# Towed sound source with a deck cradle

## Who needs it and why
- Science parties on research ships study how sound travels in the sea. They need a strong, repeatable source that is towed at a chosen depth and kept on deck between stations.

## What it must do
- Send 2 to 5 kHz, in pulses of 6 ms, ten a second, with at least 3 kW of electrical drive.
- Carry up to 80 kg of sound projectors.
- Work down to 1,000 m, towed at 1 to 6 knots.
- Report depth, height above the seabed, tilt and position.
- Never transmit in air, and stop on command from the deck.

## What the ship provides
- Tow cable ending in a fork: 25 mm pin, two cheeks 10 mm thick and 26.5 mm apart. Working load 20 kN, with the cable anywhere from upright to 75° forward.
- Separate 12 mm tether with 300 V DC at 1 A, an earth core and one optical fibre. It must not bend tighter than 120 mm radius, and may be tugged with 300 N.

## On deck
- Fits a bay 3.1 m long and passes a door 1.0 m wide, pushed by hand.
- At most 550 kg, cradle included.
- Survives being set down at 3 g.
- Stays secured on its cradle, in harbour and on passage.
- Projectors and electronics can be serviced on board, with nobody under a hanging load.

## Life and business
- 150 days a year in sea water.
- Five a year. A premium product: getting it back working matters more than price.
- The maker is a marine equipment builder with welding, machining, sheet work, moulding, electronics and painting, and outside suppliers for castings, forgings, coatings and instruments.

## Design

## What the sea and the winch ask

At 1,000 m the sea presses with 10 MPa. On deck the body weighs about 375 kg. If it came up completely full, its 0.47 m³ would add up to 480 kg of water, 8.4 kN in all. The 20 kN working load covers that about 2.4 times, for a ship that heaves. At 75° forward nearly all of the pull runs along the hull, so the tow point must resist tipping as well as lifting.

## Choosing the layout

| Question | Option | Outcome |
|---|---|---|
| Hull | Sealed, 500 mm diameter | Displaces 480 kg of sea against a 375 kg body, so it floats |
| | Flooded, with a small dry housing | Chosen |
| Tow load | Through the skin | Every removable panel and its M6 screws become structure |
| | Through an inner frame | Chosen; the panels stay plain sheet |
| Service | Lid in the crown | The tow spine runs 1.07 m along the crown and blocks it |
| | Removable sides | The saddles trap the lower seams, so the body must be lifted out |
| | Sled drawn out at the tail | Chosen; needs free deck aft |

The skin is 4 mm aluminium. At 5 kHz its mass costs a flat sound wave less than 0.1 dB, so the 18 mm holes are there for water, not for sound.

## Where 20 kN goes

The pin has a 25 mm shank. With 10 kN at each fork cheek, bending gives 10,000 × (18.4 − 5) / 1,527 = 88 MPa. The lug is 20 mm stainless steel with three bushed holes 40 mm apart. A forward pull bears toward the next hole, across 10 mm of steel: 20,000 / (2 × 10 × 20) = 50 MPa in shear.

Four M16 bolts hold the lug between two 10 mm spine cheeks. A pull 75° forward on the aft hole tips the lug with 2.66 kNm and loads an end bolt with 23 kN, or 73 MPa over two thread sections.

The cheeks cross three 15 mm rings and end at the front ring. As a simple span between the rings at 0 and 505 mm they see 2.5 kNm with the cable upright. With the crown strap as top flange that is 2.5 kNm / 24,000 mm³ = 104 MPa, and somewhat more when the cable slants. The other four rings are 8 mm thick. Two 80 × 40 × 6 angles and two bilge straps tie all seven together. I estimate up to 155 MPa in the angles and 173 MPa in the rings. The 205 MPa yield of 316 is only 1.2 times that, too little for a hanging load. Rings and angles are therefore duplex 2205, whose yield of 450 MPa is 2.6 times the estimate, at a higher price; a load test must confirm them.

## Hanging level behind the cable

Housing and ballast sit forward, the ballast low, to bring the centre of gravity under the lug. Moving the pin by one hole tilts the hanging body by about 6°, for trim. Three fixed fins stand 1.4 m behind the pin. None hangs below the keel, where a body that is set down would land on it.

## Getting at the payload

Projectors, housing, junction box, depth probe and altimeter stand on one folded channel. It slides on PTFE strips: 150 kg × 9.81 × 0.1 is about 150 N, a one-person pull. Every ring guides its lips and holds them down. Fourteen M6 screws clamp it on steel seats, so the PTFE is not in the clamped stack. A long key takes them out through the top row of flooding holes, and one through the aft hatch. A stop screw halts the sled after 0.9 m, before it can tip.

## Strong pulses from a thin tether

The amplifier for two free-flooded ring projectors draws 48 V × 80 A = 3.8 kW. At 6 ms in 100 this averages 230 W. With 45 W lost in the converter and about 8 W for sensors and modem it averages 283 W. The 17 W left of the tether's 300 W must feed the control board and gate drivers, whose draw is to be worked out. A 100 mF store at 48 V bridges each pulse and sags by (80 − 6) A × 6 ms / 0.1 F = 4.4 V. But refilling it at 6 A takes 48 × 6 + 45 = 333 W, more than the tether gives: the converter's limit must be set to (300 − 45) / 48 = 5.3 A, and the sag grows to 4.5 V.

The converter gives off 45 W. It lies on an aluminium disc that stands 0.1 mm off the housing bore. The air gap costs 45 / (260 × 0.0124) = 14 K.

## The dry housing

The tube is titanium, 200 mm outside and 172 mm inside. Inboard of the screw holes, it is thinnest where a clamp groove lies over a seal bore and leaves 11.5 mm of wall. The hoop stress there is 91 MPa at 10 MPa and 136 MPa at the 15 MPa proof pressure, about half the yield of grade 2. Stainless steel would weigh 29 kg instead of 16. Aluminium would corrode first beside a bare stainless frame.

## Materials and processes for five a year

At this volume no piece can pay for a mould or die. Most are flat profiles, folded or rolled.

| Pieces | Material | Process and what it asks |
|---|---|---|
| Skin panels, hatch covers | 5052 aluminium | Laser cut flat, rolled, painted; one radius |
| Nose, tail cone | 5052 aluminium | Spun; round, even wall |
| Rings, cheeks, lug, straps | 316 stainless, rings duplex | Laser cut; notches locate the welds |
| Sled, projector supports | 316 stainless | Laser cut, folded |
| Deck rails | Duplex angle | Sawn, drilled |
| Housing tube, caps | Titanium grade 2 | Turned, drilled |
| Tow bushes | Phenolic laminate | Turned |
| Clamps, sensor rack | Acetal | Milled |
| Electronics chassis | 5052 aluminium | Laser cut, folded |
| Cradle frame | S235 steel | Sawn tube and cut plate, welded, painted |
| Ballast | Galvanised S235 | Laser cut plates |

Projectors, sensors, connectors, converter, transformer, anodes, bend restrictor, castors and ratchet straps are bought.

## Leads and tether

The tether enters through a grommet in the crown. A split clamp grips it. A bellmouth that fits the grommet would guide it only to 33° from upright, and a cable 75° forward tugs it farther. So the clamp holds a bend restrictor of ten links, each 19 mm long. A link locks at 9°, which gives a radius of 19 / 0.157 = 121 mm and a quarter turn in all. The tether is tied to the cable 0.5 m from the pin. With the cable 75° forward that point lies 334 + 129 = 463 mm above the hull's axis, and the restrictor's bent end at 256 + 121 = 377 mm, so the tether is not pulled below level. The harness runs along both sides in slotted wings of the projector supports. Connector shells differ by duty, so no plug fits a socket of another.

## Building and opening it

The frame is welded in a jig, then the lug is bolted in. Electronics are built on one housing cap and slid into the tube. The loaded sled enters from the tail. Nose weights, nose, tail, hanging ballast and skin follow.

For service the body stays in its cradle. Two port hatches give access to the tether plug, the earth strap and four of the tail's six screws. The altimeter window gives access to the other two. The tail comes off, the transponder is unplugged and the sled comes out.

## Against the brief

The model that follows lacks the stronger straps asked for here; it must not be released without them. Trolley, tackle and their eye bolt aren't drawn either.

- **2 to 5 kHz:** met by the projectors' rating; sound level to be tested.
- **3 kW pulses:** 3.8 kW before losses in amplifier and transformer, falling to about 3.2 kW as the store sags. Over the pulse that averages (3.8 + 3.2) / 2 = 3.5 kW, which leaves 0.5 kW for those losses, but only 0.2 kW at its end; to be tested. If they take more, the store must grow.
- **80 kg payload:** the two projectors weigh 68 kg. At 80 kg, with 8 kg of supports and tie rods, and 3 g each of eight rubber mounts takes 324 N; to be tested.
- **1,000 m:** to be tested. The housing tube holds by calculation and is to be proved at 15 MPa; altimeter, transponder and projectors must be shown to stand 10 MPa.
- **1 to 6 knots:** steadiness and trim to be tested.
- **Depth, height, tilt, position:** the first three met, by a depth probe, altimeter and inclinometer. For position the transponder needs an acoustic receiver, which the ship isn't said to have: can the buyer provide one?
- **No sound in air, stop from deck:** two immersion probes block the amplifier, and cutting the tether supply stops it, but only once the store's 115 J, about five pulses, are spent. The control board must therefore also block it when the supply fails; to be tested.
- **Fork and 20 kN:** the fork fits pin and lug, but to swing 75° forward its throat must be at least 77 mm deep from the pin's centre, or 116 mm on the aft hole; to be checked on the ship's fork. Frame strength to be tested.
- **Tether:** bend radius 121 mm up to 90° from upright, met only if no link locks beyond 9.0°, which the supplier must confirm. A tug of 300 N bends the restrictor's root with 300 × 0.12 = 36 Nm; its hold in the clamp and the grip at 300 N are to be tested.
- **Bay and door:** met, 2,790 mm long and 780 mm wide, or 840 mm with the castors swung out. The push by hand on 75 mm wheels is to be tested.
- **550 kg:** the pieces add up to about 495 kg; to be weighed.
- **3 g landing:** estimated below 60 MPa in the frame; to be tested.
- **Secured on cradle:** met in harbour, where the saddles reach 57° to each side of the keel and the deck heels far less. Missed on passage: two 1 kN straps are too light for a 375 kg body in a seaway. Two of 5 kN with latched hooks must replace them, which on their slant hold it down with 2 × 5 × 0.6 = 6 kN a side against its weight of 3.7 kN; the hold fore and aft, and the bending of the saddle webs under the stronger hooks, are to be worked out.
- **Service on board:** open until the trolley and tackle are drawn; then met once the cradle is rolled out of its bay, which is too short to draw the sled in. Full withdrawal needs 2 m of free deck behind the tail joint, and a trolley: a braked lift table for 300 kg, with a batten under each edge of the sled. At a friction of 0.1 the unscrewed sled runs off by itself on a 6° slope, so a rope tackle holds it, from an M12 eye bolt, which stays in one of the aft ring's two spare weight holes, to its hand slot. It is made fast before the deck screws come out. Trolley and tackle must be supplied with the cradle.
- **150 days in the sea:** four anodes hold 6.8 kg × 780 Ah/kg × 0.85 = 4,500 Ah, or 188 days at 1 A; the current is to be tested.
- **Price:** not costed.

Three more points stay open. Bare screw seats earth the aluminium skin to the stainless frame, so the skin relies on the anodes. Their zinc can charge the bare duplex steel with hydrogen, which cracks highly stressed welds. The estimate of 173 MPa is 38% of its yield, but leaves out notches and the stress that welding locks in. These are to be worked out before release, and the welds inspected for cracks every year. Acetal clamps can slacken in the cold and at depth. Altimeter and depth probe therefore also stand on the sled, each with its shoulder on the edge of its hole. The transponder relies on its yoke alone, whose hold in the cold is to be tested.

design.py (build123d, millimetres) builds the pieces and their assembly, and ends with product, the parts list, where each made piece names the folder of its shop programs. Its other words: bodies: what moves as one, the first standing still; joins: how the copies of a body hold; joints: a tree, each at 0 in the pose drawn; after: joints that move first; holds_by: the pair that keeps a setting, or hand, or load; loose: taken away before the rest moves; rolls: how it runs on the floor; cables: drawn only; order: each copy with the way it comes from, and how far; show: about six seconds of the product at work; along: threaded on before the wire is fixed; bends: pressed aside as the other moves; yearly: how many are made in a year; spec: the ratings, loads, sizes and flows of such a product; turn: leaves its place by turning; tools: tool points with their payload. Part 1 of 4:

FILE: design.py
"""Towed sound source on its deck cradle.

The hull's pieces are drawn about its axis: x toward the nose, zero at the middle seam.
"Clock" angles run round that axis from the crown, positive toward starboard (-y).
"""

import math

from build123d import *


# ---------------------------------------------------------------- skin
HULL_R = 250
SKIN = 4  # painted 5052 sheet
SKIN_R = HULL_R - SKIN
FRAME_R = SKIN_R - 0.2  # room for the paint
SEAM = 0.5
EDGE_BREAK = 0.3  # on the cut edges of skin and cradle that a hand meets
NOSE_X, TAIL_X = 1050, -900
BILGE = 147  # clock of the seam between side and belly panels
PORT_D, PORT_PITCH = 18, 60  # the flooding holes
HOLE_BREAK = 0.4  # a touch of the countersink takes the burr off flooding holes and drains
PORT_CLOCKS = [90 + 15 * (row - 2.5) for row in range(6)]
FORE_PORTS = [60 + PORT_PITCH * column for column in range(16)]
AFT_PORTS = [-810 + PORT_PITCH * column for column in range(12)]
SCREW_CLOCK = 3.2  # skin screws stand so far to each side of a seam
AFT_SCREWS = [-884, -450, -16]
FORE_CROWN_SCREWS = [16, 152, 418, 757, 1024]
FORE_BILGE_SCREWS = [16, 522, 1024]
DRAIN_D, DRAIN_CLOCK, DRAIN_PITCH = 25, 21, 150
FORE_DRAINS = [70 + DRAIN_PITCH * k for k in range(7)]
AFT_DRAINS = [-70 - DRAIN_PITCH * k for k in range(5)]
WINDOW_D = 100  # under the altimeter
AIR_D, FORE_VENTS, AFT_VENTS = 12, [105, 460, 635, 900], [-785, -560, -350]  # each bay lets its air out through the crown seam
HATCH_XS, HATCH_W, HATCH_CLOCKS, HATCH_R = [-75, -825], 104, (46, 96), 20  # to port: an arm's way to the tether's socket and clamp, and to the tail's screws
COVER_T, COVER_LAP, COVER_REACH, COVER_R, COVER_SCREW_X = 3, 10, 6, 12, 40  # it laps the sides by millimetres and the ends by degrees
BEACON_CLOCK, BEACON_HOLE = 30, 64  # the transponder's head stands out of the port shoulder
GROMMET_X, GROMMET_D, GROMMET_H, GROMMET_ROUND = -135, 84, 8, 5
GROMMET_HOLE, GROMMET_BORE, GROMMET_LIP = 68, 56, 5

# ---------------------------------------------------------------- nose and tail
NOSE_SKIRT, NOSE_FLAT, NOSE_CORNER, NOSE_OPENING = 6, 204, 10, 200
CAP_D, CAP_PCD, CAP_SCREWS, CAP_SEAT, CAP_BORE = 292, 260, 8, 10, 10
CAP_SPIGOT, CAP_POCKET_D, CAP_POCKET = 12, 176, 12
TAIL_SKIRT, TAIL_ANGLE, TAIL_TIP_R, TAIL_CORNER = 12, 15.5, 120, 20
TAIL_DRAIN = 12
FIN_LENGTH, FIN_HEIGHT, FIN_R, FIN_FROM = 200, 95, 20, 102
FIN_CLOCKS = [0, 90, -90]
FIN_TABS, FIN_TAB_HOLE = [40, 160], 6  # from the leading edge; they set each fin in line and are plug-welded
END_VENT_D, END_DRAIN_D, END_VENT_AT = 8, 16, 22  # in the crown and the keel of nose and tail, so far from the rim
FLANGE_T, FLANGE_BORE, FLANGE_PCD, FLANGE_SCREWS = 10, 400, 440, 12
FLANGE_CLOCKS = [360 / FLANGE_SCREWS * (k + 0.5) for k in range(FLANGE_SCREWS)]
TAIL_CLOCKS = [FLANGE_CLOCKS[k] for k in (0, 2, 5, 6, 9, 11)]  # the tail takes six screws: four are reached through the aft hatch, two through the altimeter's window
DOWEL_D, DOWEL_L, DOWEL_HOLE, DOWEL_CLOCKS = 10, 30, 10.2, [60, -60]  # nose and tail hang on two dowels, and go on one way only
LIMBER_D, LIMBER_AT = 16, 224  # air passes all rings and flanges at the crown or beside the spine
KEEL_NOTCH_R = 12  # and water passes under them, along the skin

# ---------------------------------------------------------------- frame
RING_T, RING_BORE_R = 8, 196
END_RINGS = [TAIL_X, NOSE_X - RING_T]
CRADLE_X, SADDLE_X = 45, 720
SADDLES = [CRADLE_X + way * SADDLE_X for way in (-1, 1)]  # a ring stands over each saddle of the cradle
SADDLE_RING, MIDDLE_RING, TOW_RINGS, TOW_RING_T = SADDLES[0], -240, [0, 505, SADDLES[1]], 15  # their middles; the tow rings carry the spine's pull round the hull
STRAP_T, CROWN_HALF = 6, 15.5  # half the crown strap's width, in degrees
STRAP_R = FRAME_R - STRAP_T
STRAP_BEND, FACET = 15, 2 * SCREW_CLOCK  # a bilge strap has three flats, with a bend under each row of screws
NOTCH_PLAY = 0.3
PLUG_WELD_D, PLUG_WELD_CLOCK = 12, 10  # the crown strap is plug-welded to the inner rings
CHEEK_T, CHEEK_FROM, CHEEK_LOW, CHEEK_LAP = 10, -30, 170, 216
ANGLE_LEG, ANGLE_DEEP, ANGLE_T, ANGLE_Y = 40, 80, 6, 110  # the deep legs carry the after body at 20 kN on the pin
ROOT_RELIEF = 8  # the corner of each ledge is cut off, clear of the rolled angle's root radius of 7
FRAME_MID = (NOSE_X + TAIL_X) / 2
BAR_SPAN = (TAIL_X + RING_T / 2, NOSE_X - RING_T / 2)  # straps and rails end halfway through the end rings, for the weld
BAR_L = BAR_SPAN[1] - BAR_SPAN[0]
FRAME_BOND_AT = (FLANGE_PCD / 2, 0)  # the sled's earth strap ends here on the aft ring, beside the hatch

# ---------------------------------------------------------------- payload sled
DECK_Z, DECK_T, DECK_HALF, DECK_SCREW_Y = -110, 4, 160, 134
DECK_TOP = DECK_Z + DECK_T
DECK_SCREWS = sorted({FRAME_MID + way * reach for way in (-1, 1) for reach in (0, 370, 790, 880)})  # one beside each rubber mount, against a knock from the side
SLIDE_W, SLIDE_T, SLIDE_GAP, SLIDE_RIBBON, SEAT_D = 36, 2, 60, 4, 18  # at each screw the strip gives way to a steel seat of its own thickness
ANGLE_Z = DECK_Z - SLIDE_T
LIP_H, LIP_LEAD, EAR_H, SLED_AFT = 60, 20, 20, TAIL_X - 50
TONGUE_L, TONGUE_HALF = 30, 150
SLING_D, SLING_Z, SLING_XS = 20, 36, [-230, 570]  # to each side of the sled's centre of mass
HAND_SLOT, HAND_AT = (160, 30), 35
SLED_PLAY, HOLD_LAP, HOLD_H = 1.5, 7, 20  # every ring guides the lips and holds them down
STOP_AT, SILL_Z = (10, -90), DECK_Z - 15  # the stop screw meets the aft ring's sill before the sled can tip
ANODE, ANODE_XS, ANODE_Y = (170, 50, 30), [-480, 575], 124  # four give 1 A to the bare steel, for 180 days in the sea; they come out with the sled
ANODE_STRAP, ANODE_COVER, ANODE_SCREW = (230, 25, 3), 4, 100  # the cast-in strap, the zinc under it, and its holes

# ---------------------------------------------------------------- tow point
LUG_X, LUG_LENGTH, LUG_T, LUG_TOP, LUG_R = 285, 164, 20, 364, 45
PIN_Z, TRIM_PITCH = 334, 40
PIN_HOLES = [-TRIM_PITCH, 0, TRIM_PITCH]
LUG_PLAY = 0.1
LUG_BOLT_Z, LUG_BOLTS = 207, [-57, -19, 19, 57]
GUSSET_T, GUSSET_X, GUSSET_TOP, GUSSET_CLOCK = 8, 66, 296, 14.5
PIN_D, PIN_PLAY, PIN_AF, PIN_HEAD = 25, 0.04, 32, 13
PIN_THREAD, PIN_END, SPLIT_PIN_D, SPLIT_PIN_AT = 20, 28, 4, 19
BUSH_D, BUSH_TIGHT, BUSH_LEAD, COLLAR_D, THRUST_T, SPACER_T, END_FLOAT = 30, 0.1, 0.5, 36, 3, 10, 0.8
PIN_GRIP = LUG_T + 2 * (THRUST_T + SPACER_T) + END_FLOAT

# ---------------------------------------------------------------- projectors and ballast
PROJECTOR_X, PROJECTOR_Z = [255, -480], 45
PROJECTOR_D, PROJECTOR_BORE, PROJECTOR_L, PROJECTOR_SPIGOT = 230, 130, 320, 150
SUPPORT_R, TIE_AT, TIE_EAR, TIE_L = 115, 92, 17, 360
WING_Y, WING_R, WING_HOLE, WING_BORE, WING_SLOT = 146, 29, 36, 28, 14
FOOT_HALF, FOOT_L, FOOT_HOLE, STEEL_BEND = 109, 60, 38, 5
MOUNT_D, MOUNT_H, MOUNT_Y, MOUNT_THREAD = 40, 25, 85, 10
FOOT_Z = DECK_TOP + MOUNT_H
MOUNTS = [(x + way * (PROJECTOR_L / 2 + FOOT_HOLE), y) for x in PROJECTOR_X for way in (1, -1) for y in (-MOUNT_Y, MOUNT_Y)]
BALLAST_X, BALLAST, BALLAST_STACK = 890, (230, 186, 20), 4  # with the nose weights, it brings the centre of mass under the lug
WEIGHT_R, WEIGHT_TOP, WEIGHT_STACK, WEIGHT_BOLTS = 195, -86, 7, [(-45, -155), (45, -155)]  # on the front ring's sill, under the housing
STUD_AT, STUD_L = (80, 45), 115
BEARER_W, BEARER_T, BEARER_Z = 40, 12, DECK_Z - 10  # the ballast hangs on the frame, and the sled passes over it

# ---------------------------------------------------------------- pressure housing
HOUSING_X, HOUSING_Z, HOUSING_D, HOUSING_BORE, TUBE_L = 675, 20, 200, 172, 450
LID_T, SPIGOT_L, SEAL_D, SEAL_L, SEAL_PLAY = 25, 32, 174, 35, 0.08
O_CORD, GROOVE_DEPTH, GROOVE_W, GROOVES, BACKUP_T = 4, 3.2, 7, [8, 20], 1.4
LID_PCD, LID_SCREWS = 187, 6
SOCKET_PCD, SOCKET_THREAD, HYBRID_THREAD, SOCKET_PITCH, SOCKET_DEPTH = 110, 16, 20, 1.5, 35
# Stud, hexagon and the thread of the locking sleeve: no plug goes on a socket of another duty.
PROBE_SHELL, SENSOR_SHELL, PROJECTOR_SHELL, HYBRID_SHELL = (SOCKET_THREAD, 22, 16), (SOCKET_THREAD, 22, 20), (SOCKET_THREAD, 27, 24), (HYBRID_THREAD, 32, 30)
CAP_SHELLS = [PROBE_SHELL, SENSOR_SHELL, SENSOR_SHELL, PROJECTOR_SHELL, PROJECTOR_SHELL, HYBRID_SHELL]
EARTH_AT, TAP_EARTH_AT, LEAK_AT, LEAK_PROBE = (70, 12), (-70, 12), (0, -78), (20, 10, 4)  # on the inner face of the connector cap
BOND_AT, SLED_BOND_AT = (600, -76), (-860, 95)  # on the deck: the earth straps from the housing and to the frame
PURGE_AT, PURGE_D, PURGE_L, PURGE_HEAD, PURGE_HEAD_T, VENT_D = 55, 12, 20, 20, 4, 4
PURGE_GROOVES, PURGE_GROOVE_W, PURGE_ROOT, KEEPER_REACH = [5, 12], 2, 9.5, 22
CLAMP_X, CLAMP_T, CLAMP_R, CLAMP_HALF, CLAMP_SCREW_Y, CLAMP_EAR, CLAMP_GAP = [720, 995], 30, 126, 150, 138, 24, 1
CLAMP_FOOT, CLAMP_FOOT_Y, CLAMP_FILLET = 100, 76, 6.5
PROBE_Y, PROBE_ARM_L, PROBE_ARM_T = 106, 118, 10  # an immersion probe hangs under an arm of each clamp
WAIST_D, WAIST_W = 197, CLAMP_T + 1  # the clamps lie in these grooves of the tube
CHASSIS_T, CHASSIS_L, CHASSIS_HALF, CHASSIS_LIP, ALU_BEND = 3, 340, 76, 22, 4
TAB_HALF, TAB_H, TAB_SCREW_Y, TAB_SCREW_Z, TAB_SETBACK = 30, 40, 18, 26, 22
GUIDE_D, GUIDE_T, GUIDE_LEAD, GUIDE_WAY_D, GUIDE_WAY_Z = HOUSING_BORE - 0.2, 25, 1, 25, -67
PILLAR_AF, PILLAR_AT, PILLAR_THREAD, PILLAR_STUD_L, PILLAR_STUD_IN = 12, (67, 38), 17, 25, 11
BOARD_T, BOARD_W, BOARD_HOLE_IN, STANDOFF_L = 1.6, 90, 5, 12
BOARD_Z = STANDOFF_L - CHASSIS_T
CONTROL_X, CONTROL_L, AMPLIFIER_X, AMPLIFIER_L = 105, 110, 240, 130
# place along the chassis, size, thread, and the pitches of the screws along and across
CONVERTER = (CHASSIS_L + GUIDE_T, (61, 117, 13), 3, (50.8, 106.7))  # a full brick, on the front of the guide
MODEM = (50, (44, 70, 20), 4, (0, 56))
STORE = (145, (135, 96, 48), 4, (100, 44))
TRANSFORMER = (268, (100, 100, 48), 4, (0, 40))
WIRE_BORE, WIRE_HOLE, WIRE_HOLES = 8, 12, [(40, -53), (222, -53), (305, 53), (305, -53)]
# the upright, keyed headers, from the middle of their board
PROBE_HEADER, DEPTH_HEADER, SONAR_HEADER, MODEM_HEADER, CONTROL_LINK = (-44, 24), (-44, 0), (-44, -24), (25, -34), (46, 0)
LEAK_HEADER, POWER_HEADER, AMPLIFIER_LINK = (-26, -38), (-35, -28), (-56, 8)
OUTPUT_TERMINALS = [(45, 31), (45, 13)]  # M4, 85 A, for the transformer's leads
TAP_TERMINAL, TAP_PITCH = (51.5, -29), 10.16  # a screw terminal for the transformer's centre tap and its earth lead

# ---------------------------------------------------------------- junction box, tether clamp and sensors
BOX_PORT, BLEED_AT, BLADDER_AT, OUTLET_AT = -22, 25, -22, 32
BOX_X, BOX_Z = GROMMET_X - BOX_PORT, -20
BLADDER_D, BLADDER_L = 60, 100
BOX_D, BOX_BORE, BOX_H, BOX_FLOOR, BOX_PCD, BOX_SCREWS, BOX_FOOT_Y = 134, 102, 88, 32, 118, 6, 48
BOX_LID_T, BOX_SPIGOT, BOX_GROOVE_AT, BOX_GROOVE_W, BOX_GROOVE_DEPTH = 12, 20, 4, 4, 2.4
TERMINAL_AT, TERMINAL_SCREW_Y = 5, 26
STAND_HALF, STAND_W, STAND_FOOT, STAND_SCREW_X, STAND_SCREW_Y = 84, 130, 128, 114, 45
TETHER_D, GRIP_SQUEEZE, GRIP_L, GRIP_T, GRIP_LEAD, GRIP_Z, GRIP_SCREW_X = 12, 0.5, 24, 16.5, 2, 176, 13
THROAT_D, THROAT_L = GROMMET_BORE - 1, 66  # the clamp's upper part, which stands in the grommet
RESTRICTOR_ROOT, RESTRICTOR_COLLAR, RESTRICTOR_BORE, RESTRICTOR_SEAT = 36, (44, 8), TETHER_D + 1, 18  # it is seated so far above the middle of the grip
LINK_D, LINK_L, LINK_GAP, LINKS = 42, 19, 4, 10  # each link locks at 9 degrees: a quarter turn at 120 mm radius
BRACKET_L, BRACKET_T, BRACKET_NOTCH = 130, 8, 90
SENSOR_X, SENSOR_D, SENSOR_YS, RACK_T, RACK_HALF, RACK_DEPTH = -790, 50, [-36, 36], 30, 86, 44
RACK_Y, RACK_SCREW_YS, RACK_FOOT_X, RACK_FOOT_Y = -SENSOR_YS[1], [-72, 0, 72], 34, 54  # the altimeter stands over the keel
SENSOR_SEAT = 48.5  # in the deck; each sensor stands with its shoulder on the edge of its hole
BEACON_X, BEACON_SPAN, BEACON_HEAD_R, BEACON_TIP = SADDLE_RING - RING_T / 2 - SENSOR_D / 2, (198, 243), 20, 275  # from the hull's axis
BEACON_LEAD_R, BEACON_LEAD_L = 206, 60
YOKE_AT, YOKE_T, YOKE_R, YOKE_HALF, YOKE_EAR, YOKE_SCREW_Y = 228, 20, 33, 54, 27, 46

# ---------------------------------------------------------------- cradle
CRADLE_L, CRADLE_W = 2300, 780
BEAM_W, BEAM_H, BEAM_WALL, BEAM_R = 120, 50, 5, 7
CASTOR_H, CASTOR_PLATE, CASTOR_PLATE_T, CASTOR_HOLES = 120, (130, 120), 10, 70
CASTOR_TOP, CASTOR_TOP_T, CASTOR_TRAIL, CASTOR_FOOT_AT, WHEEL_D, WHEEL_W = 95, 6, 52, -18, 75, 30
CROSS_Z = CASTOR_H + CASTOR_PLATE_T
RAIL_Z = CROSS_Z + BEAM_H
BED_Z = RAIL_Z + BEAM_H
AXIS_Z = BED_Z + 316
RAIL_Y, CROSS_X = (CRADLE_W - BEAM_W) / 2, (CRADLE_L - BEAM_W) / 2
LIFT_HOLE_X, LIFT_HOLE_Y, LIFT_HOLE_D = 895, 295, 20
LIFT_MOUTH = LIFT_HOLE_D + 2 * EDGE_BREAK
WEB_T, WEB_HALF, WEB_KNEE, WEB_TOP_HALF, WEB_H = 10, 385, 70, 350, 169
BAND_W, BAND_T, BAND_HALF, PAD_T, PAD_HALF = 70, 6, 57, 6, 58  # halves in degrees
EYE_Y, EYE_Z, EYE_D = 305, 132, 20  # the lashing holes
WEB_HOLE_Y, WEB_HOLE_Z, WEB_HOLE_D = 85, 55, 8
TREAD_L, TREAD_W, TREAD_H, TREAD_T = 1140, 720, 48, 3
SLOT_L, SLOT_W, SLOTS = 560, 6, [group + step for group in (-350, 0, 350) for step in (-100, 0, 100)]
RIB_T, RIB_YS = 4, [-180, 0, 180]  # under the tread
CLEAT_X, CLEAT_T, CLEAT_L, CLEAT_TOP_Y, CLEAT_SIDE_Z = 193, 20, 70, 310, 22
WEBBING_W, WEBBING_T, HOOK_WIRE, HOOK_BOW, HOOK_EYE, HOOK_L = 25, 1.5, 6, 18, 17, 66
LAP_L, STITCH_AT, STITCH_BOX, STITCH_W = 120, 75, (66, 18), 1.5  # the sewn lap behind each hook
RATCHET_AT, RATCHET_L, RATCHET_W, RATCHET_H = 40, 112, 36, 26

# ---------------------------------------------------------------- metric threads: pitch, clearance hole
PITCH = {3: 0.5, 4: 0.7, 5: 0.8, 6: 1, 8: 1.25, 10: 1.5, 12: 1.75, 16: 2, 20: 2.5}
CLEAR = {3: 3.4, 4: 4.5, 5: 5.5, 6: 6.6, 8: 9, 10: 11, 12: 13.5, 16: 17}
WASHER_T = {12: 2.5, 16: 3}
FLANGED = {"Lid screw": (5, 25), "Sensor screw": (6, 60), "Yoke screw": (6, 35), "Clamp screw": (8, 45), "Tether screw": (6, 40)}
WEDGE_LOCKED, WEDGE_WASHER = {"Deck screw": (6, 16), "Anode screw": (8, 12)}, {6: (10.8, 2.2), 8: (13.5, 2)}
CLINCH_HOLE, CLINCH_BODY, STANDOFF_D = {5: 6.4, 6: 8.7}, {5: (8.7, 2), 6: (11, 4)}, 4.2
UP, DOWN = (Align.CENTER, Align.CENTER, Align.MIN), (Align.CENTER, Align.CENTER, Align.MAX)


def sin(degrees):
    return math.sin(math.radians(degrees))


def cos(degrees):
    return math.cos(math.radians(degrees))


def tan(degrees):
    return math.tan(math.radians(degrees))


def arc_degrees(length, radius):
    return math.degrees(length / radius)


def clock_yz(radius, clock):
    return (-radius * sin(clock), radius * cos(clock))


def radial(x, clock, radius):
    """A place on the hull, its z pointing outward."""
    return Rot(clock, 0, 0) * Pos(x, 0, radius)


def facing(origin, direction):
    return Plane(origin, z_dir=direction).location


def bolt_circle(pcd, count, start=0):
    return [(pcd / 2 * cos(start + 360 * k / count), pcd / 2 * sin(start + 360 * k / count)) for k in range(count)]


def corners(x, y):
    return [(-x, -y), (x, -y), (-x, y), (x, y)]


def sector(inner, outer, first, last, plane=Plane.XY):
    """Part of a ring between two clock angles."""
    middle = (first + last) / 2
    with BuildSketch(plane) as sketch:
        with BuildLine():
            for radius in (inner, outer):
                ThreePointArc(*[clock_yz(radius, clock) for clock in (first, middle, last)])
            for clock in (first, last):
                Line(clock_yz(inner, clock), clock_yz(outer, clock))
        make_face()
    return sketch.sketch


def half_section(points):
    """The (radius, z) outline of a turned piece."""
    with BuildSketch(Plane.XZ) as sketch:
        Polygon(*points, align=None)
    return sketch.sketch


def folded(points, radius, thickness, plane):
    """The section of a folded sheet, from the corners of its middle line."""
    with BuildSketch(plane) as section:
        with BuildLine():
            FilletPolyline(*points, radius=radius + thickness / 2)
        trace(line_width=thickness)
    return section.sketch


def rolled_patch(x, length, clocks, inner, outer, corner):
    """A rectangle with round corners, rolled about the axis."""
    with BuildPart() as patch:
        extrude(sector(inner, outer, *clocks, Plane.YZ.offset(x)), length / 2, both=True)
        fillet(patch.edges().filter_by(GeomType.LINE).group_by(SortBy.LENGTH)[0], corner)
    return patch.part


def rolled_hole(x, clock, diameter, middle_r):
    """Sections of a large hole that is cut in the flat and then rolled: its sides point at the axis."""
    sections = []
    for radius in (middle_r - 12, middle_r + 12):
        with BuildSketch(Plane(radial(x, clock, radius))) as sketch:
            Ellipse(diameter / 2, radius * math.tan(diameter / 2 / middle_r))
        sections.append(sketch.sketch)
    return sections


def sheet_edges(builder):
    """The cut edges of a flat or rolled sheet, on both of its faces."""
    return builder.faces().sort_by(SortBy.AREA)[-2:].edges()


def drill_depth(thread, length, pitch=None):
    """A blind thread is drilled three pitches deeper than it is tapped."""
    return length + 3 * (pitch or PITCH[thread])


def tapped_hole(thread, length):
    """A blind tapped hole below z = 0, with the drill's point."""
    core, depth = (thread - PITCH[thread]) / 2, drill_depth(thread, length)
    with BuildPart() as hole:
        revolve(half_section([(0, 1), (thread / 2, 1), (thread / 2, -length), (core, -length), (core, -depth), (0, -depth - 0.6 * core)]), Axis.Z)
    return hole.part


# ================================================================ skin
SEAM_CLOCK = arc_degrees(SEAM / 2, HULL_R)
FORE_SPAN, AFT_SPAN = (SEAM / 2, NOSE_X - SEAM), (TAIL_X + SEAM, -SEAM / 2)
SKIN_MID_R = HULL_R - SKIN / 2
# Notches in the crown edge of the fore panels: middle, length, and the clock that they reach.
LUG_NOTCH = (LUG_X, LUG_LENGTH + 2, arc_degrees(LUG_T / 2 + 1, FRAME_R))
GUSSET_SLOT = GUSSET_T + 2
GUSSET_NOTCHES = [(LUG_X + way * GUSSET_X, GUSSET_SLOT, GUSSET_CLOCK) for way in (-1, 1)]
COVER_SCREWS = [(way * COVER_SCREW_X, clock) for clock in (HATCH_CLOCKS[0] - COVER_REACH / 2, HATCH_CLOCKS[1] + COVER_REACH / 2) for way in (-1, 1)]
HATCH_SCREWS = [(middle + x, clock) for middle in HATCH_XS for x, clock in COVER_SCREWS]
COVER_W, COVER_CLOCKS = HATCH_W + 2 * COVER_LAP, (-HATCH_CLOCKS[1] - COVER_REACH, COVER_REACH - HATCH_CLOCKS[0])


def side_screws(crown, bilge):
    return [(x, SCREW_CLOCK) for x in crown] + [(x, BILGE - SCREW_CLOCK) for x in bilge]


def belly_screws(stations):
    return [(x, clock) for x in stations for clock in (BILGE + SCREW_CLOCK, 360 - BILGE - SCREW_CLOCK)]


def flooding_holes(columns, hatch):
    """None lies under a hatch's cover."""
    covered = [x for x in columns for middle in HATCH_XS if hatch and abs(x - middle) < COVER_W / 2]
    return [(x, clock) for x in columns for clock in PORT_CLOCKS if x not in covered or clock > HATCH_CLOCKS[1] + COVER_REACH]


def belly_drains(stations):
    """A row to each side, and one on the keel wherever no saddle lies under it."""
    keel = [x for x in stations if all(abs(x - saddle) > (BAND_W + DRAIN_D) / 2 for saddle in SADDLES)]
    return [(x, 180 + way * DRAIN_CLOCK) for x in stations for way in (-1, 1)] + [(x, 180) for x in keel]


def side_panel(span, ports, vents, screws, lug, port_side=False, hatch=False):
    with BuildPart() as panel:
        extrude(sector(SKIN_R, HULL_R, SEAM_CLOCK, BILGE - SEAM_CLOCK, Plane.YZ.offset(span[0])), span[1] - span[0], dir=(1, 0, 0))
        with Locations(*[radial(x, 0, HULL_R) for x in vents]):
            Hole(AIR_D / 2, 2 * SKIN)
        if hatch:
            for x in HATCH_XS:
                add(rolled_patch(x, HATCH_W, HATCH_CLOCKS, SKIN_R - 1, HULL_R + 1, HATCH_R), mode=Mode.SUBTRACT)
            loft(rolled_hole(BEACON_X, BEACON_CLOCK, BEACON_HOLE, SKIN_MID_R), mode=Mode.SUBTRACT)
        chamfer(sheet_edges(panel), EDGE_BREAK)
        with Locations(*[radial(x, clock, HULL_R) for x, clock in flooding_holes(ports, hatch)]):
            CounterSinkHole(PORT_D / 2, PORT_D / 2 + HOLE_BREAK, 2 * SKIN, 90)
        # What screws, lug, grommet and press nuts fill keeps a square edge.
        with Locations(*[radial(x, clock, HULL_R) for x, clock in screws]):
            Hole(CLEAR[6] / 2, 2 * SKIN)
        if lug:
            for x, length, clock in [LUG_NOTCH, *GUSSET_NOTCHES]:
                extrude(sector(SKIN_R - 1, HULL_R + 1, -1, clock, Plane.YZ.offset(x)), length / 2, both=True, mode=Mode.SUBTRACT)
            with Locations(*[radial(x, clock, HULL_R) for x, _, clock in GUSSET_NOTCHES]):
                Hole(GUSSET_SLOT / 2, 2 * SKIN)
        else:
            loft(rolled_hole(GROMMET_X, 0, GROMMET_HOLE, SKIN_MID_R), mode=Mode.SUBTRACT)
        if hatch:
            with Locations(*[radial(x, clock, HULL_R) for x, clock in HATCH_SCREWS]):
                Hole(CLINCH_HOLE[6] / 2, 2 * SKIN)
        if port_side:
            mirror(about=Plane.XZ, mode=Mode.REPLACE)
    return panel.part


FORE_SIDE = dict(span=FORE_SPAN, ports=FORE_PORTS, vents=FORE_VENTS, screws=side_screws(FORE_CROWN_SCREWS, FORE_BILGE_SCREWS), lug=True)
AFT_SIDE = dict(span=AFT_SPAN, ports=AFT_PORTS, vents=AFT_VENTS, screws=side_screws(AFT_SCREWS, AFT_SCREWS), lug=False)


def make_fore_starboard_panel():
    return side_panel(**FORE_SIDE)


def make_fore_port_panel():
    return side_panel(**FORE_SIDE, port_side=True)


def make_aft_starboard_panel():
    return side_panel(**AFT_SIDE)


def make_aft_port_panel():
    return side_panel(**AFT_SIDE, port_side=True, hatch=True)


def make_hatch_cover():
    """It lies clear of saddles and lashings, so it comes off with the body in its cradle."""
    with BuildPart() as cover:
        add(rolled_patch(0, COVER_W, COVER_CLOCKS, HULL_R, HULL_R + COVER_T, COVER_R))
        with Locations(*[radial(x, -clock, HULL_R) for x, clock in COVER_SCREWS]):
            Hole(CLEAR[6] / 2, 2 * COVER_T)
    return cover.part


def belly_panel(span, drains, stations, window=False):
    with BuildPart() as panel:
        extrude(sector(SKIN_R, HULL_R, BILGE + SEAM_CLOCK, 360 - BILGE - SEAM_CLOCK, Plane.YZ.offset(span[0])), span[1] - span[0], dir=(1, 0, 0))
        chamfer(sheet_edges(panel), EDGE_BREAK)
        if window:
            loft(rolled_hole(SENSOR_X, 180, WINDOW_D, SKIN_MID_R), mode=Mode.SUBTRACT)
            fillet(sheet_edges(panel).filter_by(GeomType.BSPLINE), EDGE_BREAK)
        with Locations(*[radial(x, clock, HULL_R) for x, clock in belly_drains(drains)]):
            CounterSinkHole(DRAIN_D / 2, DRAIN_D / 2 + HOLE_BREAK, 2 * SKIN, 90)
        with Locations(*[radial(x, clock, HULL_R) for x, clock in belly_screws(stations)]):
            Hole(CLEAR[6] / 2, 2 * SKIN)
    return panel.part


FORE_BELLY = dict(span=FORE_SPAN, drains=FORE_DRAINS, stations=FORE_BILGE_SCREWS)
AFT_BELLY = dict(span=AFT_SPAN, drains=AFT_DRAINS, stations=AFT_SCREWS, window=True)


def make_fore_belly_panel():
    return belly_panel(**FORE_BELLY)


def make_aft_belly_panel():
    return belly_panel(**AFT_BELLY)


def nose_line(inset):
    """The nose from its opening to its rim, so far under the outside; z runs forward from the rim."""
    radius, corner, flat = HULL_R - inset, NOSE_CORNER - inset, NOSE_FLAT - inset
    slope = math.degrees(math.asin((flat - corner - NOSE_SKIRT) / (radius - corner)))
    shoulder = (radius * cos(slope), NOSE_SKIRT + radius * sin(slope))
    with BuildLine() as line:
        face = Line((NOSE_OPENING / 2, flat), ((radius - corner) * cos(slope), flat))
        RadiusArc(face @ 1, shoulder, corner)
        RadiusArc(shoulder, (radius, NOSE_SKIRT), radius)
        Line((radius, NOSE_SKIRT), (radius, 0))
    return Wire(line.edges())


TAIL_TIP_Z = TAIL_SKIRT + (HULL_R - TAIL_TIP_R / cos(TAIL_ANGLE)) / tan(TAIL_ANGLE)  # centre of the dome


def tail_line(inset):
    """The tail from its drain to its rim, so far under the outside; z runs aft from the rim."""
    radius, tip, corner = HULL_R - inset, TAIL_TIP_R - inset, TAIL_CORNER - inset
    knuckle = TAIL_SKIRT - TAIL_CORNER * tan(TAIL_ANGLE / 2)
    with BuildLine() as line:
        dome = RadiusArc((TAIL_DRAIN / 2, TAIL_TIP_Z + math.sqrt(tip**2 - (TAIL_DRAIN / 2) ** 2)), (tip * cos(TAIL_ANGLE), TAIL_TIP_Z + tip * sin(TAIL_ANGLE)), tip)
        cone = Line(dome @ 1, (radius - corner + corner * cos(TAIL_ANGLE), knuckle + corner * sin(TAIL_ANGLE)))
        RadiusArc(cone @ 1, (radius, knuckle), corner)
        Line((radius, knuckle), (radius, 0))
    return Wire(line.edges())


def spun_wall(line):
    outer, inner = line(0), line(SKIN)
    with BuildSketch(Plane.XZ) as wall:
        with BuildLine():
            add([outer, inner])
            Line((SKIN_R, 0), (HULL_R, 0))
            Line(*[side.vertices().sort_by(Axis.X)[0] for side in (outer, inner)])
        make_face()
    return wall.sketch


CAP_HOLES = bolt_circle(CAP_PCD, CAP_SCREWS, 180 / CAP_SCREWS)
NOSE_HOLES = [(facing((0, way * HULL_R, END_VENT_AT), (0, way, 0)), diameter) for way, diameter in ((1, END_VENT_D), (-1, END_DRAIN_D))]


def on_cone(clock, along):
    """A place on the tail, so far behind its knuckle; its z points outward."""
    return Rot(0, 0, clock) * Pos(0, HULL_R, TAIL_SKIRT) * Rot(TAIL_ANGLE - 90, 0, 0) * Pos(0, -along, 0)


TAIL_HOLES = [(on_cone(clock, END_VENT_AT - TAIL_SKIRT), diameter) for clock, diameter in ((0, END_VENT_D), (180, END_DRAIN_D))]
TAIL_HOLES += [(on_cone(clock, FIN_FROM + tab), FIN_TAB_HOLE) for clock in FIN_CLOCKS for tab in FIN_TABS]


def make_nose():
    with BuildPart() as nose:
        revolve(spun_wall(nose_line), Axis.Z)
        rims = nose.edges().filter_by(GeomType.CIRCLE)
        chamfer(rims.group_by(Axis.Z)[0] + rims.filter_by(lambda rim: math.isclose(rim.radius, NOSE_OPENING / 2)), EDGE_BREAK)
        with Locations(*[(x, y, NOSE_FLAT) for x, y in CAP_HOLES]):
            Hole(CLINCH_HOLE[5] / 2, 2 * SKIN)
        for place, diameter in NOSE_HOLES:
            with Locations(place):
                Hole(diameter / 2, 2 * SKIN)
    return nose.part


def make_tail_cone():
    with BuildPart() as tail:
        revolve(spun_wall(tail_line), Axis.Z)
        chamfer(tail.edges().filter_by(GeomType.CIRCLE).group_by(Axis.Z)[0], EDGE_BREAK)
        for place, diameter in TAIL_HOLES:
            with Locations(place):
                Hole(diameter / 2, 2 * SKIN)
    return tail.part


CAP_H = NOSE_SKIRT + HULL_R - NOSE_FLAT
CAP_RIM = CAP_H - HULL_R + math.sqrt(HULL_R**2 - (CAP_D / 2) ** 2)
CAP_SPIGOT_D = NOSE_OPENING - 1
CAP_BACK = [(CAP_SPIGOT_D / 2 - 1, -CAP_SPIGOT), (CAP_SPIGOT_D / 2, 1 - CAP_SPIGOT), (CAP_SPIGOT_D / 2, 0), (CAP_D / 2, 0)]


def make_nose_cap():
    """A bumper that carries the dome on; it comes off for the purge plug."""
    with BuildPart() as cap:
        with BuildSketch(Plane.XZ):
            with BuildLine():
                Polyline((0, CAP_H), (0, CAP_POCKET), (CAP_POCKET_D / 2, CAP_POCKET), (CAP_POCKET_D / 2, -CAP_SPIGOT), *CAP_BACK, (CAP_D / 2, CAP_RIM))
                RadiusArc((0, CAP_H), (CAP_D / 2, CAP_RIM), HULL_R)
            make_face()
        revolve(axis=Axis.Z)
        with Locations(*[(x, y, CAP_SEAT) for x, y in CAP_HOLES]):
            Cylinder(CAP_BORE / 2, CAP_H, align=UP, mode=Mode.SUBTRACT)
            Hole(CLEAR[5] / 2, CAP_H)
    return cap.part


FLANGE_HOLES, DOWELS = ([clock_yz(FLANGE_PCD / 2, clock) for clock in clocks] for clocks in (FLANGE_CLOCKS, DOWEL_CLOCKS))
DOWEL_MOUTH = DOWEL_HOLE + 2


def make_end_flange():
    """Welded into the rim of nose and tail; the frame's screws pass it into stainless press nuts."""
    with BuildPart() as flange:
        with BuildSketch():
            Circle(FRAME_R)
            Circle(FLANGE_BORE / 2, mode=Mode.SUBTRACT)
            with Locations(*FLANGE_HOLES):
                Circle(CLINCH_HOLE[6] / 2, mode=Mode.SUBTRACT)
            with Locations((0, LIMBER_AT)):
                Circle(LIMBER_D / 2, mode=Mode.SUBTRACT)
            with Locations((0, -FRAME_R)):
                Circle(KEEL_NOTCH_R, mode=Mode.SUBTRACT)
        extrude(amount=FLANGE_T)
        with Locations(*[facing((x, y, 0), (0, 0, -1)) for x, y in DOWELS]):
            CounterSinkHole(DOWEL_HOLE / 2, DOWEL_MOUTH / 2, FLANGE_T, 90)
    return flange.part


def make_fin():
    with BuildPart() as fin:
        with BuildSketch() as outline:
            Rectangle(FIN_LENGTH, FIN_HEIGHT, align=(Align.MAX, Align.MIN))
            fillet(outline.vertices().group_by(Axis.Y)[-1], FIN_R)
            with Locations(*[(-tab, 0) for tab in FIN_TABS]):
                Rectangle(SKIN, SKIN, align=(Align.CENTER, Align.MAX))
        extrude(amount=SKIN)
    return fin.part


def make_crown_grommet():
    """Its rounded lip surrounds the tether's clamp."""
    with BuildPart() as grommet:
        Cylinder(GROMMET_D / 2, HULL_R + GROMMET_H, align=UP)
        Hole(GROMMET_BORE / 2, 2 * HULL_R)
        fillet(grommet.edges().group_by(Axis.Z)[-1], GROMMET_ROUND)
        Cylinder(STRAP_R - GROMMET_LIP, 2 * GROMMET_D, rotation=(0, 90, 0), mode=Mode.SUBTRACT)
        with BuildPart(mode=Mode.SUBTRACT):
            extrude(sector(STRAP_R, HULL_R, -20, 20, Plane.YZ), GROMMET_D, both=True)
            Hole(GROMMET_HOLE / 2 - 0.7, 2 * HULL_R)
    return grommet.part


# ================================================================ frame
CHEEK_Y = LUG_T / 2 + LUG_PLAY
FACET_CLOCKS = [FACET * (k - 1.5) for k in range(4)]  # a bilge strap's edges and bends
FACET_R = FRAME_R - STRAP_T / cos(FACET / 2)  # and its inner corners
LEDGE_Y, LEDGE_Z = ANGLE_Y + ANGLE_T, ANGLE_Z - ANGLE_T
WAY_Y, HOLD_Y, HOLD_Z = DECK_HALF + SLED_PLAY, DECK_HALF - HOLD_LAP, DECK_Z + LIP_H + SLED_PLAY
SLED_WAY = [(LEDGE_Y, -HULL_R), (LEDGE_Y, LEDGE_Z - ROOT_RELIEF), (LEDGE_Y + ROOT_RELIEF, LEDGE_Z), (WAY_Y, LEDGE_Z), (WAY_Y, HOLD_Z),
            (HOLD_Y, HOLD_Z), (HOLD_Y, HOLD_Z + HOLD_H), (HULL_R, HOLD_Z + HOLD_H), (HULL_R, -HULL_R)]


def under_strap(y):
    """The height of the crown strap's underside."""
    return math.sqrt(STRAP_R**2 - y**2)


def bilge_notch(clock):
    first, *bends, last = [clock + at for at in FACET_CLOCKS]
    play = arc_degrees(NOTCH_PLAY + STRAP_T / 2 * tan(FACET / 2), FACET_R)
    first, last = first - play, last + play
    return [clock_yz(FACET_R, at) for at in (first, *bends, last)] + [clock_yz(2 * HULL_R, at) for at in (last, first)]


def ring_opening(sill):
    """The deck rails nest on two ledges, their deep legs in slots; the sled's lips run under two noses."""
    with BuildSketch() as opening:
        Circle(RING_BORE_R)
        for way in (-1, 1):
            Polygon(*[(way * y, z) for y, z in SLED_WAY[::way]], align=None, mode=Mode.SUBTRACT)
        with Locations((0, sill)):
            Rectangle(2 * LEDGE_Y, HULL_R, align=(Align.CENTER, Align.MAX), mode=Mode.SUBTRACT)
        with Locations(*[(way * (ANGLE_Y + ANGLE_T / 2 - NOTCH_PLAY), ANGLE_Z) for way in (-1, 1)]):
            Rectangle(ANGLE_T + 2 * NOTCH_PLAY, ANGLE_DEEP + NOTCH_PLAY, align=(Align.CENTER, Align.MAX))
    return opening.sketch


def ring_frame(thickness, end=False, spine=False):
    """Seen from the nose. The inner rings' holes pass air, and a long key to the screws of nose and tail."""
    notch = CROWN_HALF + arc_degrees(NOTCH_PLAY, STRAP_R)
    with BuildPart() as ring:
        with BuildSketch():
            Circle(FRAME_R)
            add(ring_opening(SILL_Z if end else KEEL_NOTCH_R - RING_BORE_R), mode=Mode.SUBTRACT)  # the ring keeps its depth over the keel notch
            add(sector(STRAP_R, HULL_R, -notch, notch), mode=Mode.SUBTRACT)
            for way in (-1, 1):
                Polygon(*bilge_notch(way * BILGE), align=None, mode=Mode.SUBTRACT)
            with Locations(*FLANGE_HOLES):
                Circle((CLEAR[6] if end else LIMBER_D) / 2, mode=Mode.SUBTRACT)
            with Locations((0, -FRAME_R)):
                Circle(KEEL_NOTCH_R, mode=Mode.SUBTRACT)
            if spine:
                with Locations(*[(way * (CHEEK_Y + CHEEK_T / 2), CHEEK_LAP) for way in (-1, 1)]):
                    Rectangle(CHEEK_T + 2 * NOTCH_PLAY, HULL_R, align=(Align.CENTER, Align.MIN), mode=Mode.SUBTRACT)
            else:
                with Locations((0, LIMBER_AT)):
                    Circle(LIMBER_D / 2, mode=Mode.SUBTRACT)
        extrude(amount=thickness)
    return ring.part


def make_end_ring():
    with BuildPart() as ring:
        add(ring_frame(RING_T, end=True))
        for diameter, places in ((DOWEL_D, DOWELS), (CLEAR[12], WEIGHT_BOLTS), (4, [FRAME_BOND_AT])):
            with Locations(*places):
                Hole(diameter / 2, RING_T)
    return ring.part


def make_middle_ring():
    return ring_frame(RING_T)


YOKE_TAPS = [tuple((Rot(0, 0, -BEACON_CLOCK) * Pos(way * YOKE_SCREW_Y, YOKE_AT)).position)[:2] for way in (-1, 1)]


def make_saddle_ring():
    """Over the aft saddle; the transponder is clamped to it."""
    with BuildPart() as ring:
        add(ring_frame(RING_T))
        with Locations(*YOKE_TAPS):
            Hole(6 / 2, RING_T)
    return ring.part


def make_tow_ring():
    return ring_frame(TOW_RING_T, spine=True)


CROWN_TAPS = [(x, way * SCREW_CLOCK) for x in AFT_SCREWS + FORE_CROWN_SCREWS for way in (1, -1)]
BILGE_TAPS = [(x, way * SCREW_CLOCK) for x in AFT_SCREWS + FORE_BILGE_SCREWS for way in (1, -1)]
PLUG_WELDS = [(x, way * PLUG_WELD_CLOCK) for x in [SADDLE_RING, MIDDLE_RING, *TOW_RINGS] for way in (1, -1)]
CROWN_VENTS = [(x, 0) for x in AFT_VENTS + FORE_VENTS]
STRAP_MID_R, FACET_MID_R = (FRAME_R + STRAP_R) / 2, (FRAME_R + FACET_R) / 2


def make_crown_strap():
    """Backs the crown seam and is the top flange of the tow spine."""
    x, length, clock = LUG_NOTCH
    with BuildPart() as strap:
        extrude(sector(STRAP_R, FRAME_R, -CROWN_HALF, CROWN_HALF, Plane.YZ.offset(BAR_SPAN[0])), BAR_L, dir=(1, 0, 0))
        extrude(sector(STRAP_R - 1, FRAME_R + 1, -clock, clock, Plane.YZ.offset(x)), length / 2, both=True, mode=Mode.SUBTRACT)
        loft(rolled_hole(GROMMET_X, 0, GROMMET_HOLE, STRAP_MID_R), mode=Mode.SUBTRACT)
        for diameter, places in ((6, CROWN_TAPS), (PLUG_WELD_D, PLUG_WELDS), (AIR_D, CROWN_VENTS)):
            with Locations(*[radial(x, clock, FRAME_R) for x, clock in places]):
                Hole(diameter / 2, 2 * STRAP_T)
    return strap.part


def make_bilge_strap():
    with BuildPart() as strap:
        extrude(folded([clock_yz(FACET_MID_R, clock) for clock in FACET_CLOCKS], STRAP_BEND, STRAP_T, Plane.YZ.offset(BAR_SPAN[0])), BAR_L, dir=(1, 0, 0))
        with Locations(*[radial(x, clock, FRAME_R) for x, clock in BILGE_TAPS]):
            Hole(6 / 2, 2 * STRAP_T)
    return strap.part


CHEEK_TOP = under_strap(CHEEK_Y + CHEEK_T)


def make_spine_cheek():
    """Half-lapped over the tow rings and butted against the front ring. The pair is welded against a shimmed offcut of the lug's plate."""
    with BuildPart() as cheek:
        with BuildSketch():
            with Locations((CHEEK_FROM, CHEEK_LOW)):
                Rectangle(END_RINGS[1] - CHEEK_FROM, CHEEK_TOP - CHEEK_LOW, align=Align.MIN)
            with Locations(*[(x, CHEEK_LAP) for x in TOW_RINGS]):
                Rectangle(TOW_RING_T + 2 * NOTCH_PLAY, HULL_R, align=(Align.CENTER, Align.MAX), mode=Mode.SUBTRACT)
            with Locations(*[(LUG_X + x, LUG_BOLT_Z) for x in LUG_BOLTS]):
                Circle(CLEAR[16] / 2, mode=Mode.SUBTRACT)
            with Locations(*[(x, CHEEK_TOP) for x in FORE_CROWN_SCREWS + FORE_VENTS]):
                Circle(6, mode=Mode.SUBTRACT)  # room for the skin screws' tips and their tap, and the air's way to the vents
        extrude(amount=CHEEK_T)
    return cheek.part


def make_deck_rail():
    """Rolled angle, its corner on the x axis; the sled runs on the leg along z."""
    with BuildPart() as rail:
        with BuildSketch(Plane.YZ):
            Polygon((0, 0), (ANGLE_DEEP, 0), (ANGLE_DEEP, ANGLE_T), (ANGLE_T, ANGLE_T), (ANGLE_T, ANGLE_LEG), (0, ANGLE_LEG), align=None)
        extrude(amount=BAR_L / 2, both=True)
        with Locations(*[facing((x - FRAME_MID, 0, DECK_SCREW_Y - ANGLE_Y), (0, -1, 0)) for x in DECK_SCREWS]):
            Hole(6 / 2, 2 * ANGLE_T)
    return rail.part


def make_deck_seat():
    """Welded on the rail round a deck screw, which so clamps steel on steel."""
    with BuildPart() as seat:
        Cylinder(SEAT_D / 2, SLIDE_T, align=UP)
        Hole(CLEAR[6] / 2, SLIDE_T)
    return seat.part


def make_slide_strip():
    """Cut from PTFE sheet with an etched, self-adhesive back, whose film lifts the loose sled off its seats. The sled draws with about 150 N."""
    with BuildPart() as strip:
        with BuildSketch():
            Rectangle(BAR_L, SLIDE_W)
            with Locations(*[(x - FRAME_MID, SLIDE_W / 2 - SLIDE_RIBBON) for x in DECK_SCREWS]):
                RectangleRounded(SLIDE_GAP, 2 * SLIDE_W, 5, align=(Align.CENTER, Align.MAX), mode=Mode.SUBTRACT)
        extrude(amount=SLIDE_T)
    return strip.part


DECK_FIXINGS = [(x, way * DECK_SCREW_Y) for x in DECK_SCREWS for way in (-1, 1)]
ANODES = [(x, way * ANODE_Y) for x in ANODE_XS for way in (-1, 1)]
ANODE_FIXINGS = [(x + end * ANODE_SCREW, y) for x, y in ANODES for end in (-1, 1)]
CLAMP_FEET = [(x, way * CLAMP_FOOT_Y) for x in CLAMP_X for way in (-1, 1)]
STAND_FEET = [(BOX_X + x, y) for x, y in corners(STAND_SCREW_X, STAND_SCREW_Y)]
RACK_FEET = [(SENSOR_X + RACK_FOOT_X, RACK_Y + way * RACK_FOOT_Y) for way in (-1, 1)]
SENSORS = [(SENSOR_X, RACK_Y + y) for y in SENSOR_YS]
DECK_WINDOWS = [(PROJECTOR_X[1], 320, 190), (BOX_X, 130, 110)]  # middle, length, width: sound and water pass here
LIP_END, LIP_HEEL = BAR_SPAN[1] - TONGUE_L, DECK_T + STEEL_BEND

def deck_floor():
    """The flat between the lips, with a tapered tongue that leads it into the rings and a hand slot to draw it by."""
    with BuildSketch() as floor:
        side = [(SLED_AFT, DECK_HALF - LIP_HEEL), (LIP_END, DECK_HALF - LIP_HEEL), (LIP_END, TONGUE_HALF), (BAR_SPAN[1], TONGUE_HALF - LIP_LEAD)]
        Polygon(*[(x, -y) for x, y in side], *reversed(side), align=None)
        with Locations((SLED_AFT + HAND_AT, 0)):
            SlotOverall(*HAND_SLOT, rotation=90, mode=Mode.SUBTRACT)
        for x, length, width in DECK_WINDOWS:
            with Locations((x, 0)):
                RectangleRounded(length, width, 25, mode=Mode.SUBTRACT)
        for diameter, places in ((CLEAR[6], DECK_FIXINGS + STAND_FEET + RACK_FEET), (CLEAR[8], MOUNTS + CLAMP_FEET + ANODE_FIXINGS), (CLEAR[12], [STOP_AT]),
                                 (SENSOR_SEAT, SENSORS)):
            with Locations(*places):
                Circle(diameter / 2, mode=Mode.SUBTRACT)
    return floor.sketch


def deck_lip(bottom, plane=Plane.XY):
    """A lip from a height upward, with two holes for slings. Its ear stops the sled against the aft ring."""
    with BuildSketch(plane) as lip:
        Polygon((SLED_AFT, bottom), (LIP_END, bottom), (LIP_END, LIP_H - LIP_LEAD), (LIP_END - 2 * LIP_LEAD, LIP_H), (TAIL_X, LIP_H),
                (TAIL_X, LIP_H + EAR_H), (SLED_AFT + LIP_LEAD, LIP_H + EAR_H), (SLED_AFT, LIP_H + EAR_H - LIP_LEAD), align=None)
        with Locations(*[(x, SLING_Z) for x in SLING_XS]):
            Circle(SLING_D / 2, mode=Mode.SUBTRACT)
    return lip.sketch


def make_equipment_deck():
    """The payload sled: a channel that slides in on the rails from the tail.

    It is drawn with the skin on and the body in its cradle: a long ball-end key with a holding ring takes each deck screw out through the top row of flooding holes.
    """
    half = DECK_T / 2
    with BuildPart() as deck:
        extrude(deck_floor(), DECK_T)
        for way in (-1, 1):
            heel = [(way * (DECK_HALF - LIP_HEEL - 1), half), (way * (DECK_HALF - half), half), (way * (DECK_HALF - half), LIP_HEEL + 1)]
            extrude(folded(heel, STEEL_BEND, DECK_T, Plane.YZ.offset(SLED_AFT)), LIP_END - SLED_AFT, dir=(1, 0, 0))
            extrude(deck_lip(LIP_HEEL, Plane.XZ.offset(way * (DECK_HALF - half))), half, both=True)
        with Locations(BOND_AT, SLED_BOND_AT):
            Hole(4 / 2, DECK_T)
    return deck.part


BEARER_L = 2 * ANGLE_Y
BEARERS = [BALLAST_X + way * STUD_AT[0] for way in (-1, 1)]
STUDS = [(x, way * STUD_AT[1]) for x in BEARERS for way in (-1, 1)]


def make_ballast_bearer():
    """Flat bar, welded between the deck rails."""
    with BuildPart() as bearer:
        Box(BEARER_W, BEARER_L, BEARER_T)
        with Locations((0, -STUD_AT[1]), (0, STUD_AT[1])):
            Hole(12 / 2, BEARER_T)
    return bearer.part


def make_ballast_plate():
    with BuildPart() as plate:
        with BuildSketch():
            RectangleRounded(*BALLAST[:2], 10)
            with Locations(*corners(*STUD_AT)):
                Circle(CLEAR[12] / 2, mode=Mode.SUBTRACT)
        extrude(amount=BALLAST[2])
    return plate.part


def make_nose_weight():
    """A segment that the nose's flange passes over."""
    with BuildPart() as weight:
        with BuildSketch() as outline:
            Circle(WEIGHT_R)
            with Locations((0, WEIGHT_TOP)):
                Rectangle(2 * WEIGHT_R, 2 * WEIGHT_R, align=(Align.CENTER, Align.MIN), mode=Mode.SUBTRACT)
            fillet(outline.vertices(), 10)
            with Locations(*WEIGHT_BOLTS):
                Circle(CLEAR[12] / 2, mode=Mode.SUBTRACT)
        extrude(amount=BALLAST[2])
    return weight.part


BRACKET_TOP = under_strap(GRIP_T + BRACKET_T)


def make_tether_bracket():
    """Welded under the crown strap, astride the grommet."""
    with BuildPart() as bracket:
        with BuildSketch() as outline:
            with Locations((0, GRIP_Z - GRIP_L / 2)):
                Rectangle(BRACKET_L, BRACKET_TOP - GRIP_Z + GRIP_L / 2, align=(Align.CENTER, Align.MIN))
            fillet(outline.vertices().group_by(Axis.Y)[0], 10)
            with Locations((0, GRIP_Z + GRIP_L / 2)):
                RectangleRounded(BRACKET_NOTCH, THROAT_L, BRACKET_T, align=(Align.CENTER, Align.MIN), mode=Mode.SUBTRACT)
            with Locations((-GRIP_SCREW_X, GRIP_Z), (GRIP_SCREW_X, GRIP_Z)):
                Circle(6 / 2, mode=Mode.SUBTRACT)
        extrude(amount=BRACKET_T)
    return bracket.part


GRIP_R, THROAT_TOP = (TETHER_D - GRIP_SQUEEZE) / 2, GRIP_L / 2 + THROAT_L


def make_tether_clamp():
    """One half, split at z = 0. Its foot takes the tether's pull off the plug; its throat stands in the grommet and holds the bend restrictor by the collar.

    The tether stands in a slack bight to the tow cable.
    Clamp and restrictor lift out through the grommet together to let the plug pass.
    """
    foot = -GRIP_L / 2
    collar, height = RESTRICTOR_COLLAR
    collar_r, collar_top = collar / 2 + NOTCH_PLAY, RESTRICTOR_SEAT + height + NOTCH_PLAY
    with BuildPart() as half:
        with BuildSketch():
            with BuildLine():
                bore = Line((GRIP_R, foot + GRIP_LEAD), (GRIP_R, RESTRICTOR_SEAT))
                lead = JernArc(bore @ 0, (0, -1), GRIP_LEAD, 90)
                Polyline(bore @ 1, (collar_r, RESTRICTOR_SEAT), (collar_r, collar_top), (RESTRICTOR_ROOT / 2, collar_top), (RESTRICTOR_ROOT / 2, THROAT_TOP),
                         (THROAT_D / 2, THROAT_TOP), (THROAT_D / 2, foot), lead @ 1)
            make_face()
        revolve(axis=-Axis.Y, revolution_arc=180)
        with Locations((0, 0, GRIP_T)):
            Box(THROAT_D, GRIP_L, THROAT_D, align=UP, mode=Mode.SUBTRACT)
        with Locations((-GRIP_SCREW_X, 0), (GRIP_SCREW_X, 0)):
            Hole(CLEAR[6] / 2, GRIP_T)
    return half.part


def make_bend_restrictor():
    """Split links, clipped round the tether, that lock at its bend radius. The rigid root stands on z = 0."""
    collar, height = RESTRICTOR_COLLAR
    root = THROAT_TOP - RESTRICTOR_SEAT + LINK_GAP
    length = root + LINKS * LINK_L - LINK_GAP
    with BuildPart() as restrictor:
        Cylinder(RESTRICTOR_ROOT / 2, length, align=UP)
        Cylinder(collar / 2, height, align=UP)
        with Locations(*[(0, 0, root + k * LINK_L) for k in range(LINKS)]):
            Cylinder(LINK_D / 2, LINK_L - LINK_GAP, align=UP)
        Hole(RESTRICTOR_BORE / 2, length)
    return restrictor.part


# ================================================================ tow point
def make_tow_lug():
    with BuildPart() as lug:
        with BuildSketch() as outline:
            with Locations((0, CHEEK_LOW)):
                Rectangle(LUG_LENGTH, LUG_TOP - CHEEK_LOW, align=(Align.CENTER, Align.MIN))
            fillet(outline.vertices().group_by(Axis.Y)[-1], LUG_R)
            fillet(outline.vertices().group_by(Axis.Y)[0], 5)
        extrude(amount=LUG_T)
        with Locations(*[(x, PIN_Z, LUG_T) for x in PIN_HOLES]):
            CounterSinkHole(BUSH_D / 2, BUSH_D / 2 + BUSH_LEAD, LUG_T, 90)
        with Locations(*[(x, LUG_BOLT_Z, LUG_T) for x in LUG_BOLTS]):
            Hole(CLEAR[16] / 2, LUG_T)
    return lug.part


def make_gusset():
    """Its foot stands on the crown strap and takes the cable's side pull."""
    heel, toe = (LUG_T / 2, math.sqrt(FRAME_R**2 - (LUG_T / 2) ** 2)), clock_yz(FRAME_R, -GUSSET_CLOCK)
    with BuildPart() as gusset:
        with BuildSketch():
            with BuildLine():
                Polyline(heel, (LUG_T / 2, GUSSET_TOP), (LUG_T / 2 + 4, GUSSET_TOP), clock_yz(HULL_R + 2, -GUSSET_CLOCK), toe)
                RadiusArc(heel, toe, FRAME_R)
            make_face()
        extrude(amount=GUSSET_T)
    return gusset.part


PIN_SHANK = PIN_D - PIN_PLAY
PIN_RELIEF_D, PIN_RELIEF_W = 16.4, 5
PIN_TIP = -PIN_GRIP - PIN_END
PIN_OUTLINE = [(0, 0), (0, PIN_TIP), (PIN_THREAD / 2 - 1.5, PIN_TIP), (PIN_THREAD / 2, PIN_TIP + 1.5), (PIN_THREAD / 2, -PIN_GRIP - PIN_RELIEF_W),
               (PIN_RELIEF_D / 2, -PIN_GRIP - PIN_RELIEF_W), (PIN_RELIEF_D / 2, -PIN_GRIP), (PIN_SHANK / 2 - 0.5, -PIN_GRIP), (PIN_SHANK / 2, 0.5 - PIN_GRIP), (PIN_SHANK / 2, 0)]


def make_tow_pin():
    """The head bears on z = 0. The shank is 25 f8; the end is M20 for a castle nut."""
    with BuildPart() as pin:
        revolve(half_section(PIN_OUTLINE), Axis.Z)
        with BuildSketch():
            RegularPolygon(PIN_AF / 2, 6, major_radius=False)
        extrude(amount=PIN_HEAD)
        with Locations(facing((0, 0, -PIN_GRIP - SPLIT_PIN_AT), (0, 1, 0))):
            Hole(SPLIT_PIN_D / 2, PIN_THREAD)
    return pin.part


def sleeve_outline(bore, outside, length, lead=0.5):
    return [(bore / 2 + lead, 0), (outside / 2 - lead, 0), (outside / 2, lead), (outside / 2, length - lead),
            (outside / 2 - lead, length), (bore / 2 + lead, length), (bore / 2, length - lead), (bore / 2, lead)]


RUNNING_BORE, BUSH_SWELL = PIN_D + 0.2, 0.1
BUSH = (RUNNING_BORE + BUSH_SWELL, BUSH_D + BUSH_TIGHT, LUG_T)
SPACER = (RUNNING_BORE, COLLAR_D, SPACER_T)
